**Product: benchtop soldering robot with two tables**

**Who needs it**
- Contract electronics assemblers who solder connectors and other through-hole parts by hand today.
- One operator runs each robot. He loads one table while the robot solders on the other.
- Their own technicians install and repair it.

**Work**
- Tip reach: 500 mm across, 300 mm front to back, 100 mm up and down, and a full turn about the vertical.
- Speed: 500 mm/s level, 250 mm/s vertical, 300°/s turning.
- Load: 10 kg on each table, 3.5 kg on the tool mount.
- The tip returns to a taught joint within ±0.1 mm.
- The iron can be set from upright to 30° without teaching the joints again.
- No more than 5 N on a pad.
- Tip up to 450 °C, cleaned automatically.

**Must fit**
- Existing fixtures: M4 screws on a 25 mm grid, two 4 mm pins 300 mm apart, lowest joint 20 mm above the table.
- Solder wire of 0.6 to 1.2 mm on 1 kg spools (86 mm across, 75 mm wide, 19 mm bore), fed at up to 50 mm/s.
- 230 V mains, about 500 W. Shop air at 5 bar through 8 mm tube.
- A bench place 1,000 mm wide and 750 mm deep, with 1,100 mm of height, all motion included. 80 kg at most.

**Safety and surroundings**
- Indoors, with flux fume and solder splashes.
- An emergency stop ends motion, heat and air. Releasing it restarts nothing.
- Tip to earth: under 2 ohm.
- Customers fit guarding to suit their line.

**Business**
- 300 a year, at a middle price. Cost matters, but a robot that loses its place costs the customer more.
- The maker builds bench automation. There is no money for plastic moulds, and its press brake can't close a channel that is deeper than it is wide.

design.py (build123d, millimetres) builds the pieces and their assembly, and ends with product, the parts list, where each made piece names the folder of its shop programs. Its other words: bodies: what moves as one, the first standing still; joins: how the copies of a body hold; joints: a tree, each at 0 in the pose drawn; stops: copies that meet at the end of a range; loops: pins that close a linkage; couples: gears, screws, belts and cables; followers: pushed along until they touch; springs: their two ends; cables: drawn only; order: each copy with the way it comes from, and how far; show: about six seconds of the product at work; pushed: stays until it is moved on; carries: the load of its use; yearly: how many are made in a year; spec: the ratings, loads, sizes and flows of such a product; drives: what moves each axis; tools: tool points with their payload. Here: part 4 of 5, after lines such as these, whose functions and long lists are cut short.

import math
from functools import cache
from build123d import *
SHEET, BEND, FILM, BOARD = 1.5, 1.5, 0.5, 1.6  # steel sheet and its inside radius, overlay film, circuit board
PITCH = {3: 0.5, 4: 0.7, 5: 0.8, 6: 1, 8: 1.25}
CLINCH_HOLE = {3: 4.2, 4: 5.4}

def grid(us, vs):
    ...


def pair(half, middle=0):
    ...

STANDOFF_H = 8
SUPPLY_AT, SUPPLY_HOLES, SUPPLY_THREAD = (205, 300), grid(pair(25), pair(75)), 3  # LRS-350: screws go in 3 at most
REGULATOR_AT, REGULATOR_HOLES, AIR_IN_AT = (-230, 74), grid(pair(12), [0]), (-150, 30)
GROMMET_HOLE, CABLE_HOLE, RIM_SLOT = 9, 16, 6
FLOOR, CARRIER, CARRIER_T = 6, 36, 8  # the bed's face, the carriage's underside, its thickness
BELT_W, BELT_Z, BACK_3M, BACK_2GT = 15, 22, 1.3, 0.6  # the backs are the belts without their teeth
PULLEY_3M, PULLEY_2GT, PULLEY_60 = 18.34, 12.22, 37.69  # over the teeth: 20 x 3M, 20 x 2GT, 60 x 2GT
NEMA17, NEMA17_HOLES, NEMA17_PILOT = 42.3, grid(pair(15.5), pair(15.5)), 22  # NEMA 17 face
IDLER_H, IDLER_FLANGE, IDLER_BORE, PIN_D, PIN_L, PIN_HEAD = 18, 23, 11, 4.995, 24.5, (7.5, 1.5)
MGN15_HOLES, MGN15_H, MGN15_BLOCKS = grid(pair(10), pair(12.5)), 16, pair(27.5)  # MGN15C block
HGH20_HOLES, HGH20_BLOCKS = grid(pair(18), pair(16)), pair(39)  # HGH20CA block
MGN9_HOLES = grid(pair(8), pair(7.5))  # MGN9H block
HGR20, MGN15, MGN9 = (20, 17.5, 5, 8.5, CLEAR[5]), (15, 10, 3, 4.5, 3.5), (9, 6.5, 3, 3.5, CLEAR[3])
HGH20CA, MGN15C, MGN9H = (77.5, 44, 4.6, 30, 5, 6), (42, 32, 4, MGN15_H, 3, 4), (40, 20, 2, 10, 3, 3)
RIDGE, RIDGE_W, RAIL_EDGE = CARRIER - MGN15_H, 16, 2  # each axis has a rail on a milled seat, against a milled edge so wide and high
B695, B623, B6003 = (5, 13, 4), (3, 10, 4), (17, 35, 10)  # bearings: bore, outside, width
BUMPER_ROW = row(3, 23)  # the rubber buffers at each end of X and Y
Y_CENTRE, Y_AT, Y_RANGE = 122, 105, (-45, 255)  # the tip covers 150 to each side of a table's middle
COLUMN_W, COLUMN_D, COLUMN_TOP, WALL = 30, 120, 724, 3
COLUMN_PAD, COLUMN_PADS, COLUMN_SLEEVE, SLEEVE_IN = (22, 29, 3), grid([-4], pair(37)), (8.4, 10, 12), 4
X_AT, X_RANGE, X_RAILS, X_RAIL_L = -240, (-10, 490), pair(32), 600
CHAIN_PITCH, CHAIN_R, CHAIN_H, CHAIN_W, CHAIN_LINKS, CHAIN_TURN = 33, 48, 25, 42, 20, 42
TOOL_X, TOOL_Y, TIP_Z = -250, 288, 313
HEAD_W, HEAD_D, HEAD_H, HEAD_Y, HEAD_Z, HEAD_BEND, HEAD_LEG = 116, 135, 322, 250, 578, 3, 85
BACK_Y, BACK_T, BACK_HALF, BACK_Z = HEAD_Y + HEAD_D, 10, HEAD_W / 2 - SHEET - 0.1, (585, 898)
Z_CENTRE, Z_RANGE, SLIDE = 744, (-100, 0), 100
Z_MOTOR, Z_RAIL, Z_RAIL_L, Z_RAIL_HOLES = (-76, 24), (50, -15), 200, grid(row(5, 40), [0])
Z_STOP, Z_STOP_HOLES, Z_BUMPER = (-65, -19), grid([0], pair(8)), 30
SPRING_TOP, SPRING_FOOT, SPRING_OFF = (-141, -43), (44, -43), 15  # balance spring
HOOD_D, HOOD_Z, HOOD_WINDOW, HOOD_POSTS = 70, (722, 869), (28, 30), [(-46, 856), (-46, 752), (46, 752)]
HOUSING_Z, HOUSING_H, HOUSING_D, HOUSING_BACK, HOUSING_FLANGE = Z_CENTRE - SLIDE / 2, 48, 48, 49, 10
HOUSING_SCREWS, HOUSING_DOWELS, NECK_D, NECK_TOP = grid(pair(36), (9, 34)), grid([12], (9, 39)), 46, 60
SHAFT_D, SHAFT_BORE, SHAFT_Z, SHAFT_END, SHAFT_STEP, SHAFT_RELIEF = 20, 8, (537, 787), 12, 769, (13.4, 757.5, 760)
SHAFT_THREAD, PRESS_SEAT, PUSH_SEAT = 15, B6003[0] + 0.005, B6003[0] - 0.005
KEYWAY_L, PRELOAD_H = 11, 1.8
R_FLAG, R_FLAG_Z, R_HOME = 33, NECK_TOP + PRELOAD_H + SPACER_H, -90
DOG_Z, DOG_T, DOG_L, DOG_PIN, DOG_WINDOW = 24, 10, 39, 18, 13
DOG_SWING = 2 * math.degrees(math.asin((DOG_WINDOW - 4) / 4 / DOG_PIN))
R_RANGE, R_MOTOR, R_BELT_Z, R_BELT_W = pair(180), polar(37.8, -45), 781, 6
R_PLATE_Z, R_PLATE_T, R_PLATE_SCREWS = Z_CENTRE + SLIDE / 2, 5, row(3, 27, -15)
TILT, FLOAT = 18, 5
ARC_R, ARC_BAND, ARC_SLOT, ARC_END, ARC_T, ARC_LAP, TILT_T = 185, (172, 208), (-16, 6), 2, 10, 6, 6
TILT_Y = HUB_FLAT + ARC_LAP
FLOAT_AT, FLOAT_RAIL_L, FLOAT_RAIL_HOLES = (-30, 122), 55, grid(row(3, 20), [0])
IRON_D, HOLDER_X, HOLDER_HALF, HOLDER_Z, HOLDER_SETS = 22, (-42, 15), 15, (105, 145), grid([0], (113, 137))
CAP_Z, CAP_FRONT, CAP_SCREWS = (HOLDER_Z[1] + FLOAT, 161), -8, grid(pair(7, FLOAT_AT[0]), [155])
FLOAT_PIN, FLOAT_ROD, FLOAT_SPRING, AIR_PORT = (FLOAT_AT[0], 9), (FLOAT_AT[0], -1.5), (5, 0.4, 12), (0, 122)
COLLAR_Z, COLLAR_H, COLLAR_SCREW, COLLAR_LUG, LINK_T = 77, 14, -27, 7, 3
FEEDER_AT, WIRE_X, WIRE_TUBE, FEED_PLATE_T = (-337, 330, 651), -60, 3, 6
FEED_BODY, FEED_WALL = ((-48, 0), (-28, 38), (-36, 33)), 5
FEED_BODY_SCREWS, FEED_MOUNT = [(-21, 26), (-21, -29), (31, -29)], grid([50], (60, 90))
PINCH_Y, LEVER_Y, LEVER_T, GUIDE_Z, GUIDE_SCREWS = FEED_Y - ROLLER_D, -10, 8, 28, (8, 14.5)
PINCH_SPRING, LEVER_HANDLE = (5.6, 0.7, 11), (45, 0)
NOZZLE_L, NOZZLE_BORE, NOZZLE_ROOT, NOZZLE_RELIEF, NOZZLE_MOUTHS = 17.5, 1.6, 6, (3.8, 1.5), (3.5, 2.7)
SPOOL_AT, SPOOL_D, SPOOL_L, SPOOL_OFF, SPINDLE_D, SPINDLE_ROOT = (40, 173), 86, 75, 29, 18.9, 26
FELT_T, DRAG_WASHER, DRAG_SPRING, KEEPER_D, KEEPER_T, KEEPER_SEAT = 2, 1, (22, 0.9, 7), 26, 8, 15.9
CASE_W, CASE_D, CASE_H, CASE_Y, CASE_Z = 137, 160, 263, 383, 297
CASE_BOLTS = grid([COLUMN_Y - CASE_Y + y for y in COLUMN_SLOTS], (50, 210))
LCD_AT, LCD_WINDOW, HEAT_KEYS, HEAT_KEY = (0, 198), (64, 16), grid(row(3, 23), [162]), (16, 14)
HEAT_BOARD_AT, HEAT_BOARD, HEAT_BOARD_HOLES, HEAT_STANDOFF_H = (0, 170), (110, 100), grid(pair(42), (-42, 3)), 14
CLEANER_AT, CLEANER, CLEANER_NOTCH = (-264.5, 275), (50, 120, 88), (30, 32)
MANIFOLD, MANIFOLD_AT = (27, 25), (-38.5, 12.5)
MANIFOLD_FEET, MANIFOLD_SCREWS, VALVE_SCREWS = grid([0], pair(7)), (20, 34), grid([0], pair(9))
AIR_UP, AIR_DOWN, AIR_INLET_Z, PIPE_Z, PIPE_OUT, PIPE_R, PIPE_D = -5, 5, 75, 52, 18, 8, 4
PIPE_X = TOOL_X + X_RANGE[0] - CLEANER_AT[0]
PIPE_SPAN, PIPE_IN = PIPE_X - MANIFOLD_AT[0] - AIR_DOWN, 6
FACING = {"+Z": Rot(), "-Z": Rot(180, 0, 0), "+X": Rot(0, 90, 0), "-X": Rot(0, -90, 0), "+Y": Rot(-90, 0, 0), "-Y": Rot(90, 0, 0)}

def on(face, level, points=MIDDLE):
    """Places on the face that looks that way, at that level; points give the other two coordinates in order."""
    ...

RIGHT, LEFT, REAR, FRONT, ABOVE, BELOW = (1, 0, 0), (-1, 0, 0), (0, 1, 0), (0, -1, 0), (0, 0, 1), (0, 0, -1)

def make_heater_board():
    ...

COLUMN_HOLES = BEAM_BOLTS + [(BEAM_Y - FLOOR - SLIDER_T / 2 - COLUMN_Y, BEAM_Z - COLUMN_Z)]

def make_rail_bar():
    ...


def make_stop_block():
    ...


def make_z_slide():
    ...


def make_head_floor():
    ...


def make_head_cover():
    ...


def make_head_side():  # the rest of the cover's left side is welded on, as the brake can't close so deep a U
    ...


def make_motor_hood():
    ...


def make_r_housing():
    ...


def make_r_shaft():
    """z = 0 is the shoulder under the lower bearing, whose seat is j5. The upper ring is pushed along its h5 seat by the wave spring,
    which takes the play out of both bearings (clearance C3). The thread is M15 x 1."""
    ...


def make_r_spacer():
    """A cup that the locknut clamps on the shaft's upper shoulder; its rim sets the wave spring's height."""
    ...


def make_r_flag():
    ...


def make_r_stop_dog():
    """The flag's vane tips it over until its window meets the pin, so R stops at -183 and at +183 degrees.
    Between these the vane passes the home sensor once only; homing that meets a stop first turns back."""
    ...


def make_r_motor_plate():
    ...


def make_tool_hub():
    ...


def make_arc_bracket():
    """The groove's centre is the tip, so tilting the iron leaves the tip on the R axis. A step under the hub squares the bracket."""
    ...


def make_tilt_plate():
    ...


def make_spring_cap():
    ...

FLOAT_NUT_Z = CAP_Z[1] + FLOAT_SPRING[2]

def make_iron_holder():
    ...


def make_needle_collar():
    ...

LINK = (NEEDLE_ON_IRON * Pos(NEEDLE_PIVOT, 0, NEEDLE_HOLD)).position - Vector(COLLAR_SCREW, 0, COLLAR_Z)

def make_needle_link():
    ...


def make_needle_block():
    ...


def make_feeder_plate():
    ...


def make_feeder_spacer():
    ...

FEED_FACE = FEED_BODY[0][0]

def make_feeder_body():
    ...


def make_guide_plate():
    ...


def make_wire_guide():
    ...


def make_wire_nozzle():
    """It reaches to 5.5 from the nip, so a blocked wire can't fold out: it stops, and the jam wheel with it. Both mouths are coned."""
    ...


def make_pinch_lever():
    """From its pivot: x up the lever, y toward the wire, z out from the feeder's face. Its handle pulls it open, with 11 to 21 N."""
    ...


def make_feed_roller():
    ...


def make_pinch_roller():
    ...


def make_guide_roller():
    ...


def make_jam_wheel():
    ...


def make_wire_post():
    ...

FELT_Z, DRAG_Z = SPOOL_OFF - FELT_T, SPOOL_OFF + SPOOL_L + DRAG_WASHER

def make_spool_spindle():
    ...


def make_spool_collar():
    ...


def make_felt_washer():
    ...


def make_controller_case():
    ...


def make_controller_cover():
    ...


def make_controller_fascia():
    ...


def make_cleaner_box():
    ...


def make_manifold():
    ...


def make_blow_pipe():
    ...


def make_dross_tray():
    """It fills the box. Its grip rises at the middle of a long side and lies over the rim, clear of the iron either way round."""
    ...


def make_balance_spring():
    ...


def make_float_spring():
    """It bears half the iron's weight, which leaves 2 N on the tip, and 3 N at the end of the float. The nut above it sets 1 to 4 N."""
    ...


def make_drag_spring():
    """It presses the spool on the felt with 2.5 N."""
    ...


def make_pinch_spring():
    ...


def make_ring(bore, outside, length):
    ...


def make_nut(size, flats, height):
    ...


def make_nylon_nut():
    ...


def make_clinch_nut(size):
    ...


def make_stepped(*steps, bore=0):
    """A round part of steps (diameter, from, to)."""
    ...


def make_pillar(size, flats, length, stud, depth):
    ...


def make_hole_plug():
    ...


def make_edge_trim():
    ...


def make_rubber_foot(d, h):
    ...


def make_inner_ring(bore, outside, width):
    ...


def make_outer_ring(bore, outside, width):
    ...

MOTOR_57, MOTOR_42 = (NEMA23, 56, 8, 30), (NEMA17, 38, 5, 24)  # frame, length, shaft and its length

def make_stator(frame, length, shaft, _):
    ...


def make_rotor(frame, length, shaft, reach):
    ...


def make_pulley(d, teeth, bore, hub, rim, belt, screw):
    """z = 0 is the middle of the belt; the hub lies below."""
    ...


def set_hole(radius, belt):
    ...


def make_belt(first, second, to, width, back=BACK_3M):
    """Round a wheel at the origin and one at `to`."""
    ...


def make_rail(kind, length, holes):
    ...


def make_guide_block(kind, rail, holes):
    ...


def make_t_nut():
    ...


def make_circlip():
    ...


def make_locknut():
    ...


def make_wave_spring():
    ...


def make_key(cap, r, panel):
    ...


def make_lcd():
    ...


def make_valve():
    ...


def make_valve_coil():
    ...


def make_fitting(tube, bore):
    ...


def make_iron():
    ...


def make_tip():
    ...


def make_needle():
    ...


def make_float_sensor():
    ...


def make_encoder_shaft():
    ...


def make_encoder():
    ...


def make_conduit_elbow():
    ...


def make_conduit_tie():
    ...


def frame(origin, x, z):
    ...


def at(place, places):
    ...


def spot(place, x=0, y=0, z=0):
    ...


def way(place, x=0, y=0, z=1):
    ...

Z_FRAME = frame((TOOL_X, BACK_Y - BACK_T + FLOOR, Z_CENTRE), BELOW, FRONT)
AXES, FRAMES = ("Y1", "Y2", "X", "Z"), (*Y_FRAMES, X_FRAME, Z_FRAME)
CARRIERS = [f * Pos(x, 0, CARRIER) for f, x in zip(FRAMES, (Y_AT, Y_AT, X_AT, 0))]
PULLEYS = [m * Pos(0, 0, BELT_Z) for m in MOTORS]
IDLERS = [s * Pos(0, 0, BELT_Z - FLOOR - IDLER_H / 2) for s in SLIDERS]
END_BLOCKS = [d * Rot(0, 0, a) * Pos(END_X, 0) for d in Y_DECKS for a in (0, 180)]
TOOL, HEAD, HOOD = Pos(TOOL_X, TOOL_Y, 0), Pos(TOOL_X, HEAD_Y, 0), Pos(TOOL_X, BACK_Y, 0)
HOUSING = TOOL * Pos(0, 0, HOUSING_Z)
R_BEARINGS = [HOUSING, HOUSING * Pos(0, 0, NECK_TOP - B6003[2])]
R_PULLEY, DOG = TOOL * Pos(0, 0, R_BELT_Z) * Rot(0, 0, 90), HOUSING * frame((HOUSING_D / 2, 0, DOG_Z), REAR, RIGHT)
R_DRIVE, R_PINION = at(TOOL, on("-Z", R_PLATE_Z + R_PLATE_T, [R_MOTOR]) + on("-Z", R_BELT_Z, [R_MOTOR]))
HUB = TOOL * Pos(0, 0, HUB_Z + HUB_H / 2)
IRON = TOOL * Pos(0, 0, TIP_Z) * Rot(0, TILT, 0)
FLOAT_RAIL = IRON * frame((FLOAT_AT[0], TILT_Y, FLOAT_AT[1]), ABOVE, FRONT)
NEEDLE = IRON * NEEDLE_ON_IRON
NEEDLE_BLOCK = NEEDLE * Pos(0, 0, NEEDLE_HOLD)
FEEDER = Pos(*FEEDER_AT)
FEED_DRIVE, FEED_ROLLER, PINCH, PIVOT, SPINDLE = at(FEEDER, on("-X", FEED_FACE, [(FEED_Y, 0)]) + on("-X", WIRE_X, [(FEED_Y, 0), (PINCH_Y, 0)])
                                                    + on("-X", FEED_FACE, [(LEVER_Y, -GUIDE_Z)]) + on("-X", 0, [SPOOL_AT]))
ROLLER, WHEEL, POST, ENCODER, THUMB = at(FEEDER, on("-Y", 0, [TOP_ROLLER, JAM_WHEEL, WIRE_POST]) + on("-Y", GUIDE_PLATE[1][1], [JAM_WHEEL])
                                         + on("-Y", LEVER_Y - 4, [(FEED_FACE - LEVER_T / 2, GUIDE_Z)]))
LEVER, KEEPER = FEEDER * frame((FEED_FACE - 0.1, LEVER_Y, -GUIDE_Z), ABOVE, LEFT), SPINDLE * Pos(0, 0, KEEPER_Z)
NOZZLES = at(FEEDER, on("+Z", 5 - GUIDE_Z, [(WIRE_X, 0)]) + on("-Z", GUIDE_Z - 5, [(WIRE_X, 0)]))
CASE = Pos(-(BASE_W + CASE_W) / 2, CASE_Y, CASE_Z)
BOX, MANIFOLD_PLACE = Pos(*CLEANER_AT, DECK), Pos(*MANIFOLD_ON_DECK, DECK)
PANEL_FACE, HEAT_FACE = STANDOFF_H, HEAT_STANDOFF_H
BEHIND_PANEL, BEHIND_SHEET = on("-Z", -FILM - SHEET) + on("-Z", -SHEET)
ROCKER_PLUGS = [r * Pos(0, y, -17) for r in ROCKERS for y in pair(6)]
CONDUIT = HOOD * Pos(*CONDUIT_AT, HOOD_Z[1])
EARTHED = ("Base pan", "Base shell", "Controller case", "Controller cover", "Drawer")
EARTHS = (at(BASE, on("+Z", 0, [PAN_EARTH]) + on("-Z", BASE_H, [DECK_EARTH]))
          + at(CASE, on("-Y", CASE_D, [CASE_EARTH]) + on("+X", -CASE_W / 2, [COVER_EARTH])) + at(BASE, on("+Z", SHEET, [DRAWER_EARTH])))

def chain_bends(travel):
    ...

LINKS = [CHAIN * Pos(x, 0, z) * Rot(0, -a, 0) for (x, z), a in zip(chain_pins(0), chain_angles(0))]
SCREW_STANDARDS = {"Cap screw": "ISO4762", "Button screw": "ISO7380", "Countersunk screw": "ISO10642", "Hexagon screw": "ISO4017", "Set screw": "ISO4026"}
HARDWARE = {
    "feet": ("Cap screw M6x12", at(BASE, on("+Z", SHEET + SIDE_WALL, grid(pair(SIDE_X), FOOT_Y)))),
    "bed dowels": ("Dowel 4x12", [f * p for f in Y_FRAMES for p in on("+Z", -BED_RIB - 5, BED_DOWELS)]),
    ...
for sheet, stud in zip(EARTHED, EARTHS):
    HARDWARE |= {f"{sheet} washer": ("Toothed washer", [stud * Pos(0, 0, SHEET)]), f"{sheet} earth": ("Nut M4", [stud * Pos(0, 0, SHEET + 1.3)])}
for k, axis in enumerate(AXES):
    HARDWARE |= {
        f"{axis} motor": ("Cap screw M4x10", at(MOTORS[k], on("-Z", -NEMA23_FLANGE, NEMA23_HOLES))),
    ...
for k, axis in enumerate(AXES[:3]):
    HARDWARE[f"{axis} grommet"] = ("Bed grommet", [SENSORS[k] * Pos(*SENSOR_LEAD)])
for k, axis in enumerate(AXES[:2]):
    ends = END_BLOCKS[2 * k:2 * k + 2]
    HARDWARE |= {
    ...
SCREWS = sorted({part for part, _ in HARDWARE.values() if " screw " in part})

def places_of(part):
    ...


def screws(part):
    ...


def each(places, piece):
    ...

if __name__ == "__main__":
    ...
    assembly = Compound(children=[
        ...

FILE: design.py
        Z_FRAME * Pos(*Z_RAIL, FLOOR) * make_rail_bar(),  # Rail bar-1
        Z_FRAME * Pos(*Z_RAIL, RIDGE) * make_rail(MGN15, Z_RAIL_L, Z_RAIL_HOLES),  # Z rail-1
        *each([Z_FRAME * Pos(x, Z_RAIL[1], RIDGE) for x in MGN15_BLOCKS], make_guide_block(MGN15C, MGN15, MGN15_HOLES)),  # Z block
        Z_FRAME * Pos(*Z_STOP, FLOOR) * make_stop_block(),  # Stop block-1
        CARRIERS[3] * make_z_slide(),  # Z slide-1
        *each(at(Z_FRAME, on("+X", SPRING_TOP[0] + 3, [(SPRING_TOP[1], FLOOR + SPRING_OFF)])), make_balance_spring()),  # Balance spring
        TOOL * Pos(0, 0, BACK_Z[0]) * make_head_floor(),  # Head floor-1
        HEAD * Pos(0, 0, HEAD_Z) * make_head_cover(),  # Head cover-1
        HEAD * Pos(0, 0, HEAD_Z) * make_head_side(),  # Head side-1
        HOOD * Pos(0, 0, HOOD_Z[0]) * make_motor_hood(),  # Motor hood-1
        CONDUIT * make_conduit_elbow(),  # Conduit gland-1
        CONDUIT * BEHIND_SHEET * make_nut(20, 25, 4),  # Conduit nut-1
        HEAD * Pos(HEAD_W / 2, 58, 650) * make_conduit_tie(),  # Conduit tie-1
        HOUSING * make_r_housing(),  # R housing-1
        HOUSING * make_r_shaft(),  # R shaft-1
        *each(R_BEARINGS, make_inner_ring(*B6003)),  # R bearing inner
        *each(R_BEARINGS, make_outer_ring(*B6003)),  # R bearing outer
        HOUSING * Pos(0, 0, NECK_TOP) * make_wave_spring(),  # Wave spring-1
        HOUSING * Pos(0, 0, NECK_TOP + PRELOAD_H) * make_r_spacer(),  # R spacer-1
        HOUSING * Pos(0, 0, R_FLAG_Z) * Rot(0, 0, -R_HOME) * make_r_flag(),  # R flag-1
        HOUSING * Pos(0, 0, R_FLAG_Z + SHEET) * make_locknut(),  # Locknut-1
        DOG * Pos(0, 0, 0.1) * Rot(0, 0, -DOG_SWING) * make_r_stop_dog(),  # R stop dog-1
        DOG * make_stepped((3, -6, 0), (4, 0, DOG_T + 0.1), (7, DOG_T + 0.1, DOG_T + 3)),  # Dog pivot screw-1
        R_PULLEY * make_pulley(PULLEY_60, 60, SHAFT_END, 24, 42, R_BELT_W, 4),  # R pulley-1
        R_PINION * make_pulley(PULLEY_2GT, 20, 5, 13, 16, R_BELT_W, 3),  # R pinion-1
        TOOL * Pos(0, 0, R_BELT_Z) * make_belt(PULLEY_60, PULLEY_2GT, R_MOTOR, R_BELT_W, BACK_2GT),  # R belt-1
        TOOL * Pos(0, 0, R_PLATE_Z) * make_r_motor_plate(),  # R motor plate-1
        *each([R_DRIVE, FEED_DRIVE * Pos(0, 0, -FEED_WALL)], make_stator(*MOTOR_42)),  # Small motor
        *each([R_DRIVE, FEED_DRIVE * Pos(0, 0, -FEED_WALL)], make_rotor(*MOTOR_42)),  # Small rotor
        HUB * make_tool_hub(),  # Tool hub-1
        *each(at(TOOL, on("-Y", TILT_Y, [(0, TIP_Z)])), make_arc_bracket()),  # Arc bracket
        *each(at(IRON, on("-Y", TILT_Y + TILT_T)), make_tilt_plate()),  # Tilt plate
        FLOAT_RAIL * make_rail(MGN9, FLOAT_RAIL_L, FLOAT_RAIL_HOLES),  # Float rail-1
        FLOAT_RAIL * make_guide_block(MGN9H, MGN9, MGN9_HOLES),  # Float block-1
        IRON * make_spring_cap(),  # Spring cap-1
        IRON * make_iron_holder(),  # Iron holder-1
        IRON * Pos(*FLOAT_ROD, CAP_Z[1]) * make_float_spring(),  # Float spring-1
        IRON * Pos(*FLOAT_ROD, HOLDER_Z[1] + 38) * make_stepped((3, -45, 0)),  # Float rod-1
        IRON * Pos(*FLOAT_ROD, FLOAT_NUT_Z) * make_nylon_nut(),  # Float nut-1
        IRON * Pos(*FLOAT_PIN, HOLDER_Z[1]) * make_stepped((3, -6, 0), (4, 0, 16), (7, 16, 19)),  # Float stop screw-1
        *each(at(IRON, on("-Y", CAP_FRONT, [(FLOAT_AT[0], CAP_SCREWS[0][1])])), make_float_sensor()),  # Float sensor
        IRON * make_iron(),  # Soldering iron-1
        IRON * make_tip(),  # Soldering tip-1
        IRON * Pos(0, 0, COLLAR_Z) * make_needle_collar(),  # Needle collar-1
        IRON * frame((COLLAR_SCREW, -COLLAR_LUG, COLLAR_Z), LINK, FRONT) * make_needle_link(),  # Needle link-1
        NEEDLE_BLOCK * make_needle_block(),  # Needle block-1
        NEEDLE * make_needle(),  # Wire needle-1
        FEEDER * make_feeder_plate(),  # Feeder plate-1
        FEEDER * Pos(FEED_PLATE_T, *FEED_MOUNT[0]) * make_feeder_spacer(),  # Feeder spacer-1
        FEEDER * make_feeder_body(),  # Feeder body-1
        FEEDER * make_guide_plate(),  # Guide plate-1
        *each([FEEDER * Pos(FEED_FACE, 0, z) for z in pair(GUIDE_Z)], make_wire_guide()),  # Wire guide
        *each(NOZZLES, make_wire_nozzle()),  # Wire nozzle
        FEED_ROLLER * make_feed_roller(),  # Feed roller-1
        LEVER * make_pinch_lever(),  # Pinch lever-1
        LEVER * Pos(*LEVER_HANDLE, LEVER_T - 0.1) * make_stepped((3, -6, 0), (6, 0, 10), (8, 10, 16)),  # Lever handle-1
        PIVOT * make_stepped((3, -6, 0), (4, 0, LEVER_T + 0.1), (7, LEVER_T + 0.1, LEVER_T + 3)),  # Lever pivot screw-1
        THUMB * make_pinch_spring(),  # Pinch spring-1
        THUMB * Pos(0, 0, PINCH_SPRING[2]) * make_stepped((3, -25, 0), (6, 0, 5), (12, 5, 7.5)),  # Thumb screw-1
        PINCH * make_pinch_roller(),  # Pinch roller-1
        ROLLER * make_guide_roller(),  # Guide roller-1
        *each([p * Pos(0, 0, -B623[2] / 2) for p in (PINCH, ROLLER)], make_inner_ring(*B623)),  # Roller bearing inner
        *each([p * Pos(0, 0, -B623[2] / 2) for p in (PINCH, ROLLER)], make_outer_ring(*B623)),  # Roller bearing outer
        PINCH * Pos(0, 0, -4) * make_ring(3.1, 5, 2),  # Short spacer-1
        ROLLER * Pos(0, 0, -8) * make_ring(3.1, 5, 6),  # Long spacer-1
        ENCODER * make_encoder(),  # Jam encoder-1
        ENCODER * make_encoder_shaft(),  # Jam encoder shaft-1
        WHEEL * make_jam_wheel(),  # Jam wheel-1
        POST * make_wire_post(),  # Wire post-1
        SPINDLE * make_spool_spindle(),  # Spool spindle-1
        SPINDLE * Pos(0, 0, SPOOL_OFF - 0.05) * make_stepped((SPOOL_D, 0, 3), (56, 3, SPOOL_L - 3), (SPOOL_D, SPOOL_L - 3, SPOOL_L), bore=19.1),  # Spool-1
        SPINDLE * Pos(0, 0, SPOOL_OFF + 2.95) * make_ring(56, 80, SPOOL_L - 6),  # Solder winding-1
        SPINDLE * Pos(0, 0, FELT_Z) * make_felt_washer(),  # Felt washer-1
        SPINDLE * Pos(0, 0, DRAG_Z - DRAG_WASHER) * make_ring(19, 26, DRAG_WASHER),  # Drag washer-1
        SPINDLE * Pos(0, 0, DRAG_Z) * make_drag_spring(),  # Drag spring-1
        KEEPER * make_spool_collar(),  # Spool collar-1
        CASE * make_controller_case(),  # Controller case-1
        CASE * make_controller_cover(),  # Controller cover-1
        CASE * make_controller_fascia(),  # Controller fascia-1
        *each([CASE * p for p in on("-X", CASE_W / 2 + 2, CASE_BOLTS)], make_t_nut()),  # Slot nut
        *each(at(CASE, on("+Z", 0, grid(pair(46), pair(66, CASE_D / 2)))), make_rubber_foot(20, 6)),  # Controller foot
        *each(at(CASE, on("-Y", HEAT_FACE + BOARD, [HEAT_BOARD_AT])), make_heater_board()),  # Heater board
        *each(at(CASE, on("-Y", HEAT_FACE, [LCD_AT])), make_lcd()),  # Display
        *each(at(CASE, on("-Y", HEAT_FACE, HEAT_KEYS)), make_key(HEAT_KEY, 3, HEAT_FACE)),  # Set key
        BOX * make_cleaner_box(),  # Cleaner box-1
        *each(at(BOX, on("-X", WALL - CLEANER[0] / 2, grid([MANIFOLD_AT[1]], MANIFOLD_SCREWS))), make_stepped((4, 0, 35))),  # Box stud
        BOX * Pos(0, CLEANER[1] / 2) * make_dross_tray(),  # Dross tray-1
        BOX * Pos(PIPE_X - PIPE_SPAN, 0, PIPE_Z) * make_blow_pipe(),  # Blow pipe-1
        MANIFOLD_PLACE * make_manifold(),  # Manifold-1
        MANIFOLD_PLACE * Pos(0, 0, CLEANER[2]) * make_valve(),  # Air valve-1
        MANIFOLD_PLACE * Pos(0, 0, CLEANER[2]) * make_valve_coil(),  # Air valve coil-1
        *each(places_of("Circlip"), make_circlip()),  # Circlip
        *each(places_of("Toothed washer"), make_ring(4.3, 8, 0.5)),  # Toothed washer
        *each(places_of("Bed grommet"), make_stepped((12, -FLOOR - 1.5, -FLOOR), (GROMMET_HOLE, -FLOOR, 0), (12, 0, 1.5), bore=6)),  # Bed grommet
        *each(places_of("Tube fitting"), make_fitting(4, 2)),  # Tube fitting
        *each(places_of("Orifice fitting"), make_fitting(4, 0.5)),  # Orifice fitting
        *each(places_of("Wire fitting"), make_fitting(WIRE_TUBE, 2)),  # Wire fitting
        *each(places_of("Rubber stop"), make_stepped((4, -5, 0), (10, 0, 8))),  # Rubber stop
        *each(places_of("Spring post"), make_stepped((4, -7, 0), (6, 0, SPRING_OFF - 1), (4, *pair(1, SPRING_OFF)), (6, SPRING_OFF + 1, 22))),  # Spring post
        *each(places_of("Grommet"), make_stepped((12, -3, -SHEET), (GROMMET_HOLE, -SHEET, 0), (12, 0, 1.5), bore=7)),  # Grommet
        *each(places_of("Edge trim"), make_edge_trim()),  # Edge trim
        *each(places_of("Hole plug"), make_hole_plug()),  # Hole plug
        *each(places_of("Hood standoff"), make_pillar(4, 8, HOOD_D, 8, 10)),  # Hood standoff
        *each(places_of("Jack screw"), make_pillar(3, 5, 5, 6, 4)),  # Jack screw
        *each(places_of("Standoff M3x8"), make_ring(3, CLINCH_HOLE[3], STANDOFF_H)),  # Standoff M3x8
        *each(places_of("Standoff M3x14"), make_ring(3, CLINCH_HOLE[3], HEAT_STANDOFF_H)),  # Standoff M3x14
        *each(places_of("Clinch nut M3"), make_clinch_nut(3)),  # Clinch nut M3
        *each(places_of("Clinch nut M4"), make_clinch_nut(4)),  # Clinch nut M4
        *each(places_of("Nut M3"), make_nut(3, 5.5, 2.4)),  # Nut M3
        *each(places_of("Nut M4"), make_nut(4, 7, 3.2)),  # Nut M4
        *each(places_of("Knurled nut M5"), make_stepped((10, 0, 6.5), (20, 6.5, 11.5), bore=5)),  # Knurled nut M5
        *each(places_of("Washer M4"), make_ring(4.3, 9, 0.8)),  # Washer M4
        *each(places_of("Washer M5"), make_ring(5.3, 10, 1)),  # Washer M5
        *each(places_of("Dowel 4x12"), make_stepped((3.4, 0, 0.3), (4, 0.3, 11.7), (3.4, 11.7, 12))),  # Dowel 4x12
        *each(places_of("Dowel 4x16"), make_stepped((3.4, 0, 0.3), (4, 0.3, 15.7), (3.4, 15.7, 16))),  # Dowel 4x16
        *each(places_of("Locating sleeve"), make_ring(*COLUMN_SLEEVE)),  # Locating sleeve
        *screws("Button screw M3x6"),  # Button screw M3x6
        *screws("Button screw M3x8"),  # Button screw M3x8
        *screws("Button screw M4x5"),  # Button screw M4x5
        *screws("Button screw M4x6"),  # Button screw M4x6
        *screws("Button screw M4x8"),  # Button screw M4x8
        *screws("Button screw M4x12"),  # Button screw M4x12
        *screws("Button screw M4x20"),  # Button screw M4x20
        *screws("Button screw M4x25"),  # Button screw M4x25
        *screws("Button screw M5x8"),  # Button screw M5x8
        *screws("Cap screw M3x8"),  # Cap screw M3x8
        *screws("Cap screw M3x12"),  # Cap screw M3x12
        *screws("Cap screw M3x16"),  # Cap screw M3x16
        *screws("Cap screw M3x20"),  # Cap screw M3x20
        *screws("Cap screw M3x25"),  # Cap screw M3x25
        *screws("Cap screw M4x10"),  # Cap screw M4x10
        *screws("Cap screw M4x12"),  # Cap screw M4x12
        *screws("Cap screw M4x16"),  # Cap screw M4x16
        *screws("Cap screw M4x25"),  # Cap screw M4x25
        *screws("Cap screw M4x30"),  # Cap screw M4x30
        *screws("Cap screw M4x40"),  # Cap screw M4x40
        *screws("Cap screw M5x10"),  # Cap screw M5x10
        *screws("Cap screw M5x16"),  # Cap screw M5x16
        *screws("Cap screw M5x20"),  # Cap screw M5x20
        *screws("Cap screw M5x25"),  # Cap screw M5x25
        *screws("Cap screw M6x12"),  # Cap screw M6x12
        *screws("Cap screw M6x16"),  # Cap screw M6x16
        *screws("Cap screw M8x30"),  # Cap screw M8x30
        *screws("Countersunk screw M3x8"),  # Countersunk screw M3x8
        *screws("Hexagon screw M3x20"),  # Hexagon screw M3x20
        *screws("Set screw M3x4"),  # Set screw M3x4
        *screws("Set screw M4x5"),  # Set screw M4x5
    ])


# ======== The product
def named(piece, *numbers):
    return [f"{piece}-{n}" for n in numbers or (1,)]


def first(*pieces):
    return [f"{piece}-1" for piece in pieces]


def used(*jobs):
    """The copies of small hardware that do these jobs."""
    count, names = {}, {}
    for job, (part, places) in HARDWARE.items():
        before = count.get(part, 0)
        count[part] = before + len(places)
        names[job] = named(part, *range(before + 1, count[part] + 1))
    return [name for job in jobs for name in names[job]]


def threads(male, size, places, length, pitch=None):
    return [{"male": male, "d": size, "pitch": pitch or PITCH[size], "from": spot(p), "to": spot(p, z=-length)} for p in places]


def made(material, finish, names):
    return {name: {"folder": name.lower().replace(" ", "_"), "material": material, "finish": finish} for name in names.split(", ")}


def bought(name, finish, material, grams, *screwed):
    return {"bought": name, "finish": finish, "material": material, "grams": grams, **({"threads": sum(screwed, [])} if screwed else {})}


GREY, SMOKE, BLACK, STEEL = "#bcbcbf paint", "#6c666a anodised aluminium", "black plastic", "steel"
FACE = on("+Z", 0)
STEPPER_57, STEPPER_42 = "stepper motor NEMA 23 57HS56, 1.2 N m, 24 V 2.8 A", "stepper motor NEMA 17 42HS38, 0.42 N m, 24 V 1.5 A"
BRAKE_MOTOR = STEPPER_57 + ", with power-off brake 1.3 N m, 24 V 7 W"
GUIDE_Y, GUIDE_X = "linear ball guide HGR20 x 460 with two HGH20CA blocks", "linear ball guide MGN15 x 600 with two MGN15C blocks"
GUIDE_Z_AXIS, GUIDE_FLOAT = "linear ball guide MGN15 x 200 with two MGN15C blocks", "linear ball guide MGN9 x 55 with an MGN9H block"
DRAG_CHAIN, ROCKER_SWITCH = "drag chain 20 x 32, R48, with end brackets", "rocker switch KCD4, two-pole, lit, 250 V 16 A"
STOP_SWITCH, SOLDER = "emergency stop switch 22 mm, two NC contacts, 24 V 3 A", "solder wire 0.8 mm, 1 kg spool"
AIR_VALVE, JAM_ENCODER = "solenoid valve 2/2 NC, manifold mount, 8 bar, 24 V 2 W", "optical rotary encoder 24 mm, 100 pulses, 5 V"
# Cut edges of the covers and casings are broken 0.2 to 0.5 before coating: tumbled, chamfered on the router, or brushed. They are drawn square
PIECES = {
    **made("steel DC01", GREY, "Base pan, Base shell, Drawer, Head cover, Head side, Motor hood, Chain shelf, Controller case, Controller cover"),
    **made("steel DC01", "#6c666a paint", "Hatch"),
    **made("steel DC01", "zinc steel", "Belt plate, Home flag, R flag, Dross tray, Column pad"),
    **made("mild steel S235", "dark grey paint", "Side tube, Cross tube, Deck tube, Column angle"),
    **made("aluminium 6063-T6", SMOKE, "Column, Beam"),
    **made("aluminium 5052-H32", SMOKE, "Beam cover"),
    **made("aluminium 5052-H32", "aluminium", "Needle link"),
    **made("aluminium 6063-T6", "aluminium", "Y bed, Y cover, Cleaner box"),
    **made("aluminium 6061-T6", "#a8a6aa anodised aluminium", "Table"),
    **made("aluminium 6061-T6", "aluminium", "Saddle, End block, Idler, Idler slider, Tension anchor, Belt block, Z belt block, Cover post, X carriage, "
           "Backplate, Rail bar, Stop block, Z slide, Head floor, R housing, R motor plate, Tool hub, Arc bracket, Tilt plate, Spring cap, Iron holder, "
           "Needle collar, Needle block, Feeder plate, Feeder spacer, Feeder body, Guide plate, Wire guide, Pinch lever, Jam wheel, Wire post, "
           "Spool spindle, Spool collar, Manifold, R stop dog"),
    **made("free-cutting steel 11SMnPb30", "chrome", "Foot"),
    **made("alloy steel 42CrMo4", "blackened steel", "Idler pin"),
    **made("stainless steel 303", "stainless steel", "R shaft, R spacer, Pinch roller, Guide roller, Wire nozzle"),
    **made("stainless steel 420", "stainless steel", "Feed roller"),
    **made("stainless steel 304", "stainless steel", "Blow pipe"),
    **made("spring steel", "steel", "Balance spring, Float spring, Pinch spring, Drag spring"),
    **made("PET", "#353335 plastic", "Panel overlay, Switch overlay"),
    **made("PET", "#c8c8ca plastic", "Controller fascia"),
    **made("FR4", "green plastic", "Motion board, Panel board, Heater board"),
    **{name: {"bought": SCREW_STANDARDS[name.split(" M")[0]] + " " + name.split()[-1]} for name in SCREWS},
    **{name: {"bought": standard} for name, standard in {
        "Clinch nut M3": "CLINCH M3", "Clinch nut M4": "CLINCH M4", "Nut M3": "ISO4032 M3", "Nut M4": "ISO4032 M4", "Knurled nut M5": "DIN466 M5",
        "Washer M5": "ISO7089 M5", "Dowel 4x12": "ISO2338 4x12", "Standoff M3x8": "STANDOFF M3x8", "Standoff M3x14": "STANDOFF M3x14",
        "Washer M4": "ISO7089 M4", "Dowel 4x16": "ISO2338 4x16", "Float rod": "ROD M3x45", "Float nut": "ISO10511 M3", "Box stud": "STUD M4x35",
        "Earth stud": "STUD M4x12", "Foot pad": "FOOT 34x5", "Controller foot": "FOOT 20x6", "Cable gland": "GLAND M12"}.items()},
    **{f"{name} bearing {ring}": {"bought": f"BEARING {size}"} for name, size in (("Idler", 695), ("R", 6003), ("Roller", 623)) for ring in ("inner", "outer")},
    "Axis motor": bought(STEPPER_57, "blackened steel", STEEL, 520),
    "Axis rotor": bought(STEPPER_57, STEEL, STEEL, 180),
    "Brake motor": bought(BRAKE_MOTOR, "blackened steel", STEEL, 690),
    "Brake rotor": bought(BRAKE_MOTOR, STEEL, STEEL, 200),
    "Small motor": bought(STEPPER_42, "blackened steel", STEEL, 220, threads(False, 3, on("+Z", 0, NEMA17_HOLES), 4.5)),
    "Small rotor": bought(STEPPER_42, STEEL, STEEL, 60),
    "Drive pulley": bought("timing pulley HTD 3M, 20 teeth, bore 8", "aluminium", "aluminium", 15, threads(False, 4, set_hole(9, BELT_W), 5.5)),
    "Z pulley": bought("timing pulley 2GT, 20 teeth, bore 8", "aluminium", "aluminium", 8, threads(False, 4, set_hole(9, BELT_W), 5.5)),

    "R pinion": bought("timing pulley 2GT, 20 teeth, bore 5", "aluminium", "aluminium", 5, threads(False, 3, set_hole(6.5, R_BELT_W), 4.5)),
    "R pulley": bought("timing pulley 2GT, 60 teeth, bore 12", "aluminium", "aluminium", 30, threads(False, 4, set_hole(12, R_BELT_W), 6.5)),
    "Y belt": bought("timing belt 792-3M-15", "black rubber", "rubber", 30),
    "X belt": bought("timing belt 1200-3M-15", "black rubber", "rubber", 45),
    "Z belt": bought("timing belt 450-2GT-15", "black rubber", "rubber", 10),
    "R belt": bought("timing belt 160-2GT-6", "black rubber", "rubber", 2),
    "Y rail": bought(GUIDE_Y, STEEL, STEEL, 1020),
    "Y block": bought(GUIDE_Y, STEEL, STEEL, 300, threads(False, 5, on("+Z", HGH20CA[3], HGH20_HOLES), HGH20CA[5])),
    "X rail": bought(GUIDE_X, STEEL, STEEL, 640),
    "X block": bought(GUIDE_X, STEEL, STEEL, 59, threads(False, 3, on("+Z", MGN15_H, MGN15_HOLES), MGN15C[5])),
    "Z rail": bought(GUIDE_Z_AXIS, STEEL, STEEL, 210),
    "Z block": bought(GUIDE_Z_AXIS, STEEL, STEEL, 59, threads(False, 3, on("+Z", MGN15_H, MGN15_HOLES), MGN15C[5])),
    "Float rail": bought(GUIDE_FLOAT, STEEL, STEEL, 21),
    "Float block": bought(GUIDE_FLOAT, STEEL, STEEL, 26, threads(False, 3, on("+Z", MGN9H[3], MGN9_HOLES), MGN9H[5])),
    **{name: bought(DRAG_CHAIN, BLACK, "PA6", 11) for name in ("Chain link", "Chain fixed end", "Chain moving end")},
    "Locknut": bought("locknut KM2 M15x1", "blackened steel", STEEL, 10, threads(False, SHAFT_THREAD, on("+Z", 5), 5, 1)),
    "Wave spring": bought("wave spring washer 17.4 x 23 x 0.5, 2.6 free, 150 N at 2", STEEL, "spring steel", 0.7) | {"flexible": True},
    "Home sensor": bought("slotted optical sensor EE-SX674, 5 to 24 V", BLACK, "PBT-GF30", 3),
    "Float sensor": bought("flat inductive proximity sensor, 24 V", BLACK, "PBT-GF30", 6),
    "Jam encoder": bought(JAM_ENCODER, BLACK, "aluminium", 18, threads(True, 8, on("+Z", 5), 5, 0.75)),
    "Jam encoder shaft": bought(JAM_ENCODER, STEEL, STEEL, 5),
    "Power supply": bought("switching power supply LRS-350-24, 230 V in, 24 V 350 W", "aluminium", "aluminium", 760, threads(False, 4, on("-Z", 0, SUPPLY_HOLES), SUPPLY_THREAD)),
    "Stepper driver": bought("stepper driver DM542, 20 to 50 V, 4.2 A", "black paint", "aluminium", 230),
    "Stop relay": bought("power relay with force-guided contacts, 3 NO 20 A and 1 NC, flange mount, coil 24 V with diode", BLACK, "PBT-GF30 V0", 80),
    "Inrush limiter": bought("inrush current limiter, NTC 1.5 ohm 12 A, flange mount", BLACK, "PBT-GF30 V0", 20),
    "Fuse block": bought("fuse block for six mini blade fuses, with 0 V bar, 32 V 30 A", BLACK, "PBT-GF30 V0", 60),
    "Rocker plug": bought("insulated two-way plug for 6.3 mm tabs", "white plastic", "PA6 V0", 3),
    **{f"{name} socket": bought(f"panel socket GX16, {pins} pins, 7 A", "chrome", "zinc", 9, threads(True, 16, FACE, 8, 1), threads(True, 16, on("+Z", 8), 6, 1))
       for name, pins in (("Iron", 5), ("Link", 4))},
    **{f"{name} plug": bought(f"cable plug GX16 with cord grip, {pins} pins, 7 A", "chrome", "zinc", 16, threads(False, 16, on("+Z", 9), 7, 1))
       for name, pins in (("Iron", 5), ("Link", 4))},
    "Socket nut": bought("panel nut M16x1", "chrome", "brass", 3, threads(False, 16, on("+Z", 3), 3, 1)),
    **{name: bought("self-adhesive tie mount with cable tie", BLACK, "PA6", 2) for name in ("Harness tie", "Lead tie")},
    "Terminal block": bought("plug-in terminal block, 2 x 8 ways, 8 A", "grey plastic", "PA6 V0", 25),
    "Mains inlet": bought("mains inlet IEC C14 with slow fuse 4 A and filter, 250 V, snap-in", BLACK, "PA6 V0", 55),
    "Earth tag": bought("earth ring terminal M4", "zinc steel", "copper", 0.5),
    "Fan": bought("fan 60 x 15, 24 V 2 W", BLACK, "PBT-GF30", 35),
    "Mains switch": bought(ROCKER_SWITCH, BLACK, "PA6 V0", 12),
    "Mains rocker": bought(ROCKER_SWITCH, "#d8141e plastic", "PC", 2),
    "Stop switch": bought(STOP_SWITCH, BLACK, "PA6", 30, threads(True, 22, FACE, 16, 1)),
    "Stop mushroom": bought(STOP_SWITCH, "#a80c18 plastic", "PC", 12),
    "Stop switch nut": bought("panel nut M22x1", BLACK, "PA6", 3, threads(False, 22, on("+Z", 5), 5, 1)),
    "Start button": bought("metal push button switch 16 mm, 24 V 2 A", "chrome", "brass", 14, threads(True, 16, FACE, 16, 1)),
    "Start button nut": bought("panel nut M16x1", "chrome", "brass", 3, threads(False, 16, on("+Z", 3), 3, 1)),
    "Deck button": bought("metal push button switch 19 mm, 24 V 2 A", "chrome", "brass", 20, threads(True, 19, FACE, 16, 1)),
    "Deck button nut": bought("panel nut M19x1", "chrome", "brass", 4, threads(False, 19, on("+Z", 3), 3, 1)),
    **{f"{name} lens": bought(f"metal push button switch {size} mm, 24 V 2 A", f"{colour} plastic", "PC", 1)
       for name, size, colour in (("Blue", 16, "#1c2fc0"), ("Amber", 16, "#e09a20"), ("Green", 19, "#2fd070"), ("Orange", 19, "#f0401c"))},
    "Pendant socket": bought("D-sub socket DE-9, solder cups", "#1a2233 plastic", "PBT-GF30", 7),
    "Readout": bought("LED display, three digits 0.56 inch, red, common cathode", "#c4281c plastic", "PC", 6),
    **{name: bought(f"tactile key switch 6 x 6 with {word} cap", f"{colour} plastic", "ABS", 1)
       for name, word, colour in (("Jog key", "blue", "#2c4a80"), ("Mode key", "red", "#4a1c24"), ("Set key", "yellow", "#cfc868"))},
    "Display": bought("LCD module 1602, blue, 5 V", "#38407e plastic", "FR4", 32),
    "Soldering iron": bought("robot soldering iron 24 V 150 W with thermocouple and thermal fuse, air-cooled handle", "stainless steel", "stainless steel 304", 170),
    "Soldering tip": bought("soldering tip, iron-plated copper", "chrome", "copper", 9),
    "Wire needle": bought("solder feed needle for 0.6 to 1.2 wire", "stainless steel", "stainless steel 304", 6),
    "Spool": bought(SOLDER, "#3fb58a plastic", "PS", 45),
    "Solder winding": bought(SOLDER, "zinc steel", "tin", 1000),
    "Air regulator": bought("air filter regulator with gauge and push-in fittings, 10 bar", "dark grey paint", "aluminium", 200, threads(False, 4, on("-Z", 0, REGULATOR_HOLES), 8)),
    "Main air valve": bought("solenoid valve 3/2 NC with silencer, push-in ports for 4 mm tube, 8 bar, 24 V 2 W", "aluminium", "aluminium", 90,
                             threads(False, 4, on("-Z", 0, REGULATOR_HOLES), 8)),
    "Air valve": bought(AIR_VALVE, "aluminium", "aluminium", 18),
    "Air valve coil": bought(AIR_VALVE, "#2a2a3c plastic", "PA6-GF30", 22),
    "Tube fitting": bought("push-in fitting M5 for 4 mm tube", "chrome", "brass", 4, threads(True, 5, FACE, 3.5)),
    "Orifice fitting": bought("push-in fitting M5 for 4 mm tube, with a 0.5 mm orifice", "chrome", "brass", 4, threads(True, 5, FACE, 3.5)),
    "Wire fitting": bought("push-in fitting M5 for 3 mm tube", "chrome", "brass", 4, threads(True, 5, FACE, 3.5)),
    "Air tee": bought("push-in union tee for 4 mm tube, 10 bar", BLACK, "PBT-GF30", 7),
    "Jack screw": bought("D-sub jack screw M3, 5 x 5 with a 6 mm stud", "chrome", "brass", 1, threads(True, 3, FACE, 6), threads(False, 3, on("+Z", 5), 4)),
    "Edge trim": bought("rubber grommet strip for 1.5 mm sheet, cut to 105", "black rubber", "rubber", 2),
    "Rubber stop": bought("rubber buffer 10 x 8 with M4 stud", "black rubber", "rubber", 2, threads(True, 4, FACE, 5)),
    "Spring post": bought("spring anchor post M4, 6 x 22", STEEL, STEEL, 5, threads(True, 4, FACE, 7)),
    "Hood standoff": bought("hexagon standoff M4 x 70, male and female", "brass", "brass", 30, threads(True, 4, FACE, 8), threads(False, 4, on("+Z", HOOD_D), 10)),
    "Float stop screw": bought("shoulder screw 4 x 16, M3", "stainless steel", STEEL, 4, threads(True, 3, FACE, 6)),
    "Lever pivot screw": bought("shoulder screw 4 x 8, M3", "stainless steel", STEEL, 2, threads(True, 3, FACE, 6)),
    "Dog pivot screw": bought("shoulder screw 4 x 10, M3", "stainless steel", STEEL, 2, threads(True, 3, FACE, 6)),
    "Lever handle": bought("knurled handle 8 x 16 with M3 stud", "stainless steel", STEEL, 5, threads(True, 3, FACE, 6)),
    "Thumb screw": bought("knurled thumb screw DIN 464 M3 x 25", "stainless steel", STEEL, 5, threads(True, 3, FACE, 25)),
    "Slot nut": bought("T-slot nut M5, slot 6", "zinc steel", STEEL, 3, threads(False, 5, on("+Z", 1.2), 4.8)),
    "Gland nut": bought("gland locknut M12x1.5", BLACK, "PA6", 1, threads(False, 12, on("+Z", 4), 4, 1.5)),
    "Conduit gland": bought("elbow conduit fitting M20x1.5", BLACK, "PA6", 13, threads(True, 20, FACE, 8, 1.5)),
    "Conduit nut": bought("gland locknut M20x1.5", BLACK, "PA6", 2, threads(False, 20, on("+Z", 4), 4, 1.5)),
    "Conduit tie": bought("self-adhesive tie mount with cable tie", BLACK, "PA6", 2),
    "Idler shim": bought("shim ring 5 x 7.5 x 1", STEEL, STEEL, 0.2),
    "Idler sleeve": bought("spacer sleeve 5 x 7 x 10", STEEL, STEEL, 1.4),
    "Locating sleeve": bought("hollow dowel 10 x 12 for M8", STEEL, STEEL, 2),
    "Drag washer": bought("shim ring DIN 988 19 x 26 x 1", STEEL, STEEL, 2),
    "Short spacer": bought("spacer sleeve 3 x 5 x 2", "brass", "brass", 0.2),
    "Long spacer": bought("spacer sleeve 3 x 5 x 6", "brass", "brass", 0.6),
    "Felt washer": bought("self-adhesive felt washer 19.5 x 26 x 2", "grey plastic", "felt", 0.3),
    "Grommet": bought("rubber grommet for a 9 mm hole", "black rubber", "rubber", 1),
    "Bed grommet": bought("rubber grommet for a 9 mm hole in 6 mm plate", "black rubber", "rubber", 1),
    "Toothed washer": bought("toothed lock washer DIN 6798 A 4.3", "zinc steel", STEEL, 0.2),
    "Circlip": bought("internal circlip DIN 472 35 x 1.5", "blackened steel", "spring steel", 4) | {"flexible": True},
    "Hole plug": bought("snap-in hole plug 11 for a 3 mm wall", "#5e585c plastic", "LDPE", 0.3),
    "Column cap": bought("profile end cap 30 x 120", "#5e585c plastic", "PA6", 9),
}
PIECES["Cleaner box"]["inside"] = "black paint"
PIECES["R shaft"]["threads"] = threads(True, SHAFT_THREAD, on("+Z", SHAFT_STEP - HOUSING_Z), SHAFT_STEP - SHAFT_RELIEF[2], 1)
PIECES["Wire nozzle"]["threads"] = threads(True, 5, on("+Z", -NOZZLE_RELIEF[1]), NOZZLE_ROOT - NOZZLE_RELIEF[1])
PIECES["Wire guide"]["threads"] = threads(False, 5, on("+Z", 5, [(WIRE_X - FEED_FACE, 0)]), 10)

DRIVE_PULLEYS, BELTS = named("Drive pulley", 1, 2, 3) + first("Z pulley"), named("Y belt", 1, 2) + first("X belt", "Z belt")
BELT_BLOCKS, BEDS = named("Belt block", 1, 2, 3) + first("Z belt block"), ("base", "base", "base", "head")
STATORS, ROTORS = named("Axis motor", 1, 2, 3) + first("Brake motor"), named("Axis rotor", 1, 2, 3) + first("Brake rotor")


def bearings(ring, n):
    return named(f"Idler bearing {ring}", 2 * n - 1, 2 * n)


def carried(n):
    axis = AXES[n - 1]
    return [BELT_BLOCKS[n - 1], f"Belt plate-{n}", f"Home flag-{n}"] + used(*(f"{axis} {job}" for job in ("clamp", "belt block", "flag", "blocks")))


BODIES = {
    "base": [],
    **{f"table {n}": [f"Saddle-{n}", f"Table-{n}"] + named("Y block", 2 * n - 1, 2 * n) + carried(n) + used(f"Y{n} dowels", f"Y{n} table") for n in (1, 2)},
    "head": first("X carriage", "Backplate", "Rail bar", "Z rail", "Stop block", "Z belt", "Balance spring", "Head floor", "Head cover", "Head side", "Motor hood", "Chain shelf",
                  "Chain moving end", "Conduit gland", "Conduit nut", "Conduit tie", "Feeder plate", "Feeder spacer", "Feeder body", "Guide plate",
                  "Lever pivot screw", "Pinch spring", "Thumb screw", "Long spacer", "Jam encoder", "Wire post", "Spool spindle", "Felt washer", "Spool collar",
                  "Drag washer", "Drag spring", "Brake motor", "Terminal block")
    + named("X block", 1, 2, 3, 4) + named("Wire guide", 1, 2) + named("Wire nozzle", 1, 2) + carried(3) + bearings("inner", 4) + ["Small motor-2", "Roller bearing inner-2"]
    + [f"{piece}-4" for piece in ("Idler slider", "Tension anchor", "Idler shim", "Idler sleeve", "Idler pin", "Home sensor")]
    + used("arm dowels", "backplate", "bar dowels", "Z rail", "Z motor", "Z slider", "Z anchor", "Z tension", "Z sensor", "stop block", "upper stop", "lower stop", "upper post",
           "head floor", "head cover", "head terminals", "hood posts", "hood", "hood nuts", "hood grommets", "hood trim", "shelf", "shelf nuts", "chain end", "feeder body",
           "spindle", "feeder", "feed motor", "wire guides", "wire outlet", "roller axle", "wire post", "spool collar"),
    "slide": first("Z slide", "R housing", "R motor plate", "Small motor", "R belt", "Dog pivot screw") + named("Z block", 1, 2) + named("R bearing outer", 1, 2) + ["Home sensor-5"]
    + carried(4) + used("lower post", "circlips", "dog pin", "housing dowels", "housing", "R sensor", "R plate", "R motor"),
    "spindle": first("R shaft", "Wave spring", "R spacer", "R flag", "Locknut", "R pulley", "Tool hub", "Arc bracket", "Tilt plate", "Float rail", "Spring cap", "Float spring",
                     "Float sensor") + named("R bearing inner", 1, 2) + used("R pulley", "hub", "hub key", "arc", "tilt studs", "tilt nuts", "float rail", "spring cap", "float sensor"),
    "iron": first("Float block", "Iron holder", "Float stop screw", "Float rod", "Float nut", "Soldering iron", "Soldering tip", "Needle collar", "Needle link", "Needle block", "Wire needle")
    + used("holder", "iron", "iron air", "iron bond", "collar", "needle block", "needle"),
    **{f"{axis} rotor": [ROTORS[n - 1], DRIVE_PULLEYS[n - 1]] + used(f"{axis} pulley") for n, axis in enumerate(AXES, 1)},
    **{f"{axis} idler": [f"Idler-{n}"] + bearings("outer", n) for n, axis in enumerate(AXES, 1)},
    "R rotor": first("Small rotor", "R pinion") + used("R pinion"),
    "R stop": first("R stop dog"),
    "feed roller": ["Small rotor-2", "Feed roller-1"] + used("feed roller"),
    "pinch lever": first("Pinch lever", "Lever handle", "Short spacer", "Roller bearing inner") + used("pinch axle"),
    "pinch roller": first("Pinch roller", "Roller bearing outer"),
    "guide roller": ["Guide roller-1", "Roller bearing outer-2"],
    "jam wheel": first("Jam wheel", "Jam encoder shaft") + used("jam wheel"),
    "spool": first("Spool", "Solder winding"),
    **{f"link {n}": [f"Chain link-{n}"] for n in range(1, CHAIN_LINKS + 1)},
}


def join(how, host, *copies):
    return [[copy, host, how] for copy in copies]


JOINS = [
    # The frame is MIG welded; then its seats for beds and columns are milled, drilled and reamed in one set-up.
    *[[f"Side tube-{a}", f"Cross tube-{b}", "weld"] for a, b in grid((1, 2), (1, 2))],
    *[[f"Deck tube-{a}", f"Cross tube-{b}", "weld"] for a, b in grid((1, 2, 3), (1, 2))],
    *[j for n in (1, 2) for j in join("weld", f"Column angle-{n}", f"Side tube-{n}", "Cross tube-2")],
    *join("weld", "Head cover-1", "Head side-1"),
    # Studs, nuts and standoffs are clinched into the bare sheet before it is coated, and the earth studs' seats are masked
    *[[f"Earth stud-{n}", f"{sheet}-1", "press"] for n, sheet in enumerate(EARTHED, 1)],
    *join("press", "Base pan-1", *used("rim nuts")),
    *join("press", "Drawer-1", *used("drawer nuts", "motion standoffs")),
    *join("press", "Cleaner box-1", *named("Box stud", 1, 2)),
    *join("press", "Base shell-1", *used("deck nuts", "rear nuts", "panel standoffs")),
    *join("press", "Controller case-1", *used("case nuts", "heater standoffs")),
    *join("press", "Motor hood-1", *used("hood nuts")),
    *join("press", "Chain shelf-1", *used("shelf nuts")),
    *join("press", "X carriage-1", *used("arm dowels")),
    *join("press", "Z slide-1", *used("housing dowels")),
    *join("press", "Beam-1", *used("beam dowels")),
    *join("press", "Backplate-1", *used("bar dowels")),
    *join("press", "Tool hub-1", *used("hub key")),
    *[[name, f"Cross tube-{k % 2 + 1}", "press"] for k, name in enumerate(used("bed dowels"))],
    *[[name, f"Column angle-{k // 2 + 1}", "press"] for k, name in enumerate(used("column sleeves"))],
    *[[f"Rocker plug-{k + 1}", f"Mains switch-{k // 2 + 1}", "press"] for k in range(len(ROCKER_PLUGS))],
    *[j for n in (1, 2) for j in join("press", f"Saddle-{n}", *used(f"Y{n} dowels"))],
    *[[f"Column cap-{n}", f"Column-{n}", "press"] for n in (1, 2)],
    *[[name, f"Column-{k // len(COLUMN_HOLES) + 1}", "snap"] for k, name in enumerate(used("column plugs"))],
    # Pressed bearing rings have retaining compound too
    *join("press", "Pinch roller-1", "Roller bearing outer-1"),
    *join("press", "Guide roller-1", "Roller bearing outer-2"),
    *[j for n in (1, 2, 3, 4) for j in join("press", f"Idler pin-{n}", f"Idler slider-{n}") + join("press", f"Idler-{n}", *bearings("outer", n))
      + join("glue", f"Foot-{n}", f"Foot pad-{n}") + join("glue", "Controller cover-1", f"Controller foot-{n}")],
    *join("press", "R housing-1", *named("R bearing outer", 1, 2), *used("dog pin")),
    *join("press", "R shaft-1", "R bearing inner-1"),
    *join("press", "Air valve-1", "Air valve coil-1"),  # it is sold on the valve, held by a clip
    *join("press", "Soldering iron-1", "Soldering tip-1"),  # it slides in, and the iron's sleeve nut holds it
    *join("glue", "Base shell-1", *first("Panel overlay", "Switch overlay")),
    *join("glue", "Controller case-1", "Controller fascia-1"),
    *join("glue", "Head cover-1", "Conduit tie-1"),
    *join("glue", "Y bed-2", "Harness tie-1"),
    *join("glue", "Side tube-2", *named("Lead tie", 1, 2)),
    *join("glue", "Manifold-1", "Blow pipe-1"),
    *join("glue", "Spool spindle-1", "Felt washer-1"),
    *join("snap", "Base shell-1", "Mains switch-1"),
    *join("snap", "Drawer-1", "Mains inlet-1"),
    *join("snap", "Controller case-1", "Mains switch-2", "Mains inlet-2"),
    *join("solder", "Panel board-1", "Readout-1", *named("Jog key", 1, 2, 3, 4, 5), *named("Mode key", 1, 2, 3, 4)),
    *join("solder", "Heater board-1", "Display-1", *named("Set key", 1, 2, 3)),
    *join("clamp", "R shaft-1", "Tool hub-1"),
    *join("clamp", "Soldering iron-1", "Needle collar-1"),
    *join("rests", "Base shell-1", "Dross tray-1"),
]


def slide(name, parent, child, place, axis, travel):
    return {"name": name, "type": "slide", "on": parent, "moves": child, "at": spot(place), "axis": axis, "range": travel}


def hinge(name, parent, place, child=None, **more):
    return {"name": name, "type": "hinge", "on": parent, "moves": child or name, "at": spot(place), "axis": way(place), **more}


JOINTS = [
    *[slide(f"Y{n}", "base", f"table {n}", CARRIERS[n - 1] * Pos(0, 0, -17), REAR, Y_RANGE) for n in (1, 2)],
    slide("X", "base", "head", CARRIERS[2] * Pos(0, 0, -9), RIGHT, X_RANGE),
    # Over the tip cleaner Z comes right down only with X at its left end and R at -90, which puts the barrel in the box's notch.
    slide("Z", "head", "slide", CARRIERS[3] * Pos(0, Z_RAIL[1], -9), ABOVE, Z_RANGE),
    hinge("R", "slide", HOUSING, "spindle", range=R_RANGE),
    slide("float", "spindle", "iron", FLOAT_RAIL * Pos(0, 0, 5), way(IRON), (0, FLOAT)),
    hinge("feed", "head", FEED_ROLLER, "feed roller"),
    *[hinge(f"{axis} rotor", bed, place) for axis, bed, place in zip(AXES, BEDS, PULLEYS)],
    *[hinge(f"{axis} idler", bed, place * Pos(0, 0, IDLER_H / 2)) for axis, bed, place in zip(AXES, BEDS, IDLERS)],
    hinge("R rotor", "slide", R_PINION * FACING["-Z"]),
    hinge("R stop", "slide", DOG * Pos(0, 0, DOG_T / 2), range=(0, round(2 * DOG_SWING, 1))),
    hinge("pinch lever", "head", PIVOT * Pos(0, 0, LEVER_T / 2) * FACING["-Z"], range=(0, 3)),
    hinge("pinch roller", "pinch lever", PINCH),
    hinge("guide roller", "head", ROLLER),
    hinge("jam wheel", "head", WHEEL),
    hinge("spool", "head", SPINDLE * Pos(0, 0, SPOOL_OFF + SPOOL_L / 2), holds_by=first("Felt washer", "Spool")),
    *[hinge(f"link {n}", f"link {n - 1}" if n > 1 else "base", place * FACING["-Y"], range=(-bend, CHAIN_TURN - bend), limp=True)
      for n, (place, bend) in enumerate(zip(LINKS, chain_bends(0)), 1)],
]

# Degrees of a motor for each millimetre: 60 mm a turn on the 3M belts, 40 on the 2GT belt.
# These belts are tensioned to 40 N a run, which the motors' bearings bear. Ramps of 2 m/s2 ask 50 N at most of them with the rated loads, so no run goes slack.
BELT_RATIOS = (360 / 60, 360 / 60, -360 / 60, 360 / 40)
COUPLES = [
    *[{"follows": f"{axis} rotor", "drive": axis, "ratio": ratio, "between": [pulley, jaw], "belt": belt}
      for axis, ratio, pulley, jaw, belt in zip(AXES, BELT_RATIOS, DRIVE_PULLEYS, BELT_BLOCKS, BELTS)],
    *[{"follows": f"{axis} idler", "drive": f"{axis} rotor", "between": [f"Idler-{n}", pulley], "belt": belt}
      for n, (axis, pulley, belt) in enumerate(zip(AXES, DRIVE_PULLEYS, BELTS), 1)],
    {"follows": "R rotor", "drive": "R", "ratio": 3, "between": first("R pinion", "R pulley"), "belt": "R belt-1"},
    {"follows": "pinch roller", "drive": "feed", "between": first("Pinch roller", "Feed roller"), "friction": True},  # through the wire
]


# ---- Order of assembly
def put(side, *copies, travel=200):
    return [{"put": [c if "@" in c or c[-1].isdigit() else c + "-1" for c in copies], **({"from": side, "travel": travel} if side else {})}]


def fit(*jobs, travel=45):
    """Small hardware goes in along its own axis."""
    steps = []
    for job in jobs:
        sides = {}
        for name, place in zip(used(job), HARDWARE[job][1]):
            sides.setdefault(tuple(way(place)), []).append(name)
        steps += [step for side, names in sides.items() for step in put(side, *names, travel=travel)]
    return steps


def aside(name, side, *steps, travel=200):
    return [{"group": name, "steps": sum(steps, [])}] + put(side, "@" + name, travel=travel)


def looped(belt):
    return [{"put": [belt], "in_place": "wound"}]  # an endless belt is laid slack over its pulleys' flanges, then tensioned


def earth(n):
    sheet, out = EARTHED[n - 1], way(EARTHS[n - 1])
    return (put(way(EARTHS[n - 1], z=-1), f"Earth stud-{n}") + fit(f"{sheet} washer") + put(out, f"Earth tag-{n}", travel=40) + fit(f"{sheet} earth"))


def belt_drive(n):
    axis, out, back = AXES[n - 1], way(FRAMES[n - 1]), way(FRAMES[n - 1], z=-1)
    lower, upper = zip(bearings("inner", n), bearings("outer", n))
    return (aside(f"{axis} motor", back, put(None, STATORS[n - 1], ROTORS[n - 1]), put(out, DRIVE_PULLEYS[n - 1]), fit(f"{axis} pulley"))
            + fit(f"{axis} motor", travel=80)
            + aside(f"{axis} tensioner", out, put(None, f"Idler-{n}"), put(back, *lower), put(out, f"Idler sleeve-{n}"), put(out, *upper),
                    put(out, f"Idler pin-{n}"), put(back, f"Idler shim-{n}"), put(back, f"Idler slider-{n}"))
            + put(out, f"Tension anchor-{n}") + fit(f"{axis} anchor", f"{axis} slider")
            + looped(BELTS[n - 1]) + put(out, BELT_BLOCKS[n - 1], f"Belt plate-{n}") + fit(f"{axis} clamp", travel=80)
            + fit(f"{axis} tension") + put(out, f"Home sensor-{n}") + fit(f"{axis} sensor"))


def y_module(n):
    return aside(f"Y{n} module", ABOVE, put(None, f"Y bed-{n}"), fit(f"Y{n} grommet"), belt_drive(n), put(ABOVE, f"Y rail-{n}"), fit(f"Y{n} rail"),
                 put(FRONT, *named("Y block", 2 * n - 1, 2 * n), travel=250)) + fit(f"Y{n} bed")


def bumpers(axis, end):
    """The buffers at an axis's first (0) or second (1) end."""
    return used(f"{axis} stops")[end * len(BUMPER_ROW):(end + 1) * len(BUMPER_ROW)]


def y_table(n):
    return (aside(f"saddle {n}", ABOVE, put(None, f"Saddle-{n}"), fit(f"Y{n} dowels"), put(BELOW, f"Home flag-{n}"), fit(f"Y{n} flag"))
            + fit(f"Y{n} blocks", f"Y{n} belt block")
            + [step for end, k in enumerate((2 * n - 1, 2 * n))
               for step in aside(f"end {k}", ABOVE, put(None, f"End block-{k}"), put(way(END_BLOCKS[k - 1], -1, 0, 0), *bumpers(f"Y{n}", end)))]
            + put(ABOVE, f"Y cover-{n}") + fit(f"Y{n} cover") + put(ABOVE, f"Table-{n}") + fit(f"Y{n} table"))


ALONG_IRON, TO_TIP = way(IRON), way(IRON, z=-1)
ORDER = sum([
    put(None, *named("Side tube", 1, 2)), put(ABOVE, *named("Cross tube", 1, 2)), put(ABOVE, *named("Column angle", 1, 2), *named("Deck tube", 1, 2, 3)),
    put(BELOW, *named("Foot", 1, 2, 3, 4)), fit("feet", travel=150), put(BELOW, *named("Foot pad", 1, 2, 3, 4)),
    fit("bed dowels", "column sleeves", "frame washer"), put(ABOVE, "Earth tag-6", *named("Column pad", 1, 2, 3, 4), *named("Lead tie", 1, 2)), fit("frame earth"),
    y_module(1), y_module(2), put(BELOW, "Harness tie"),
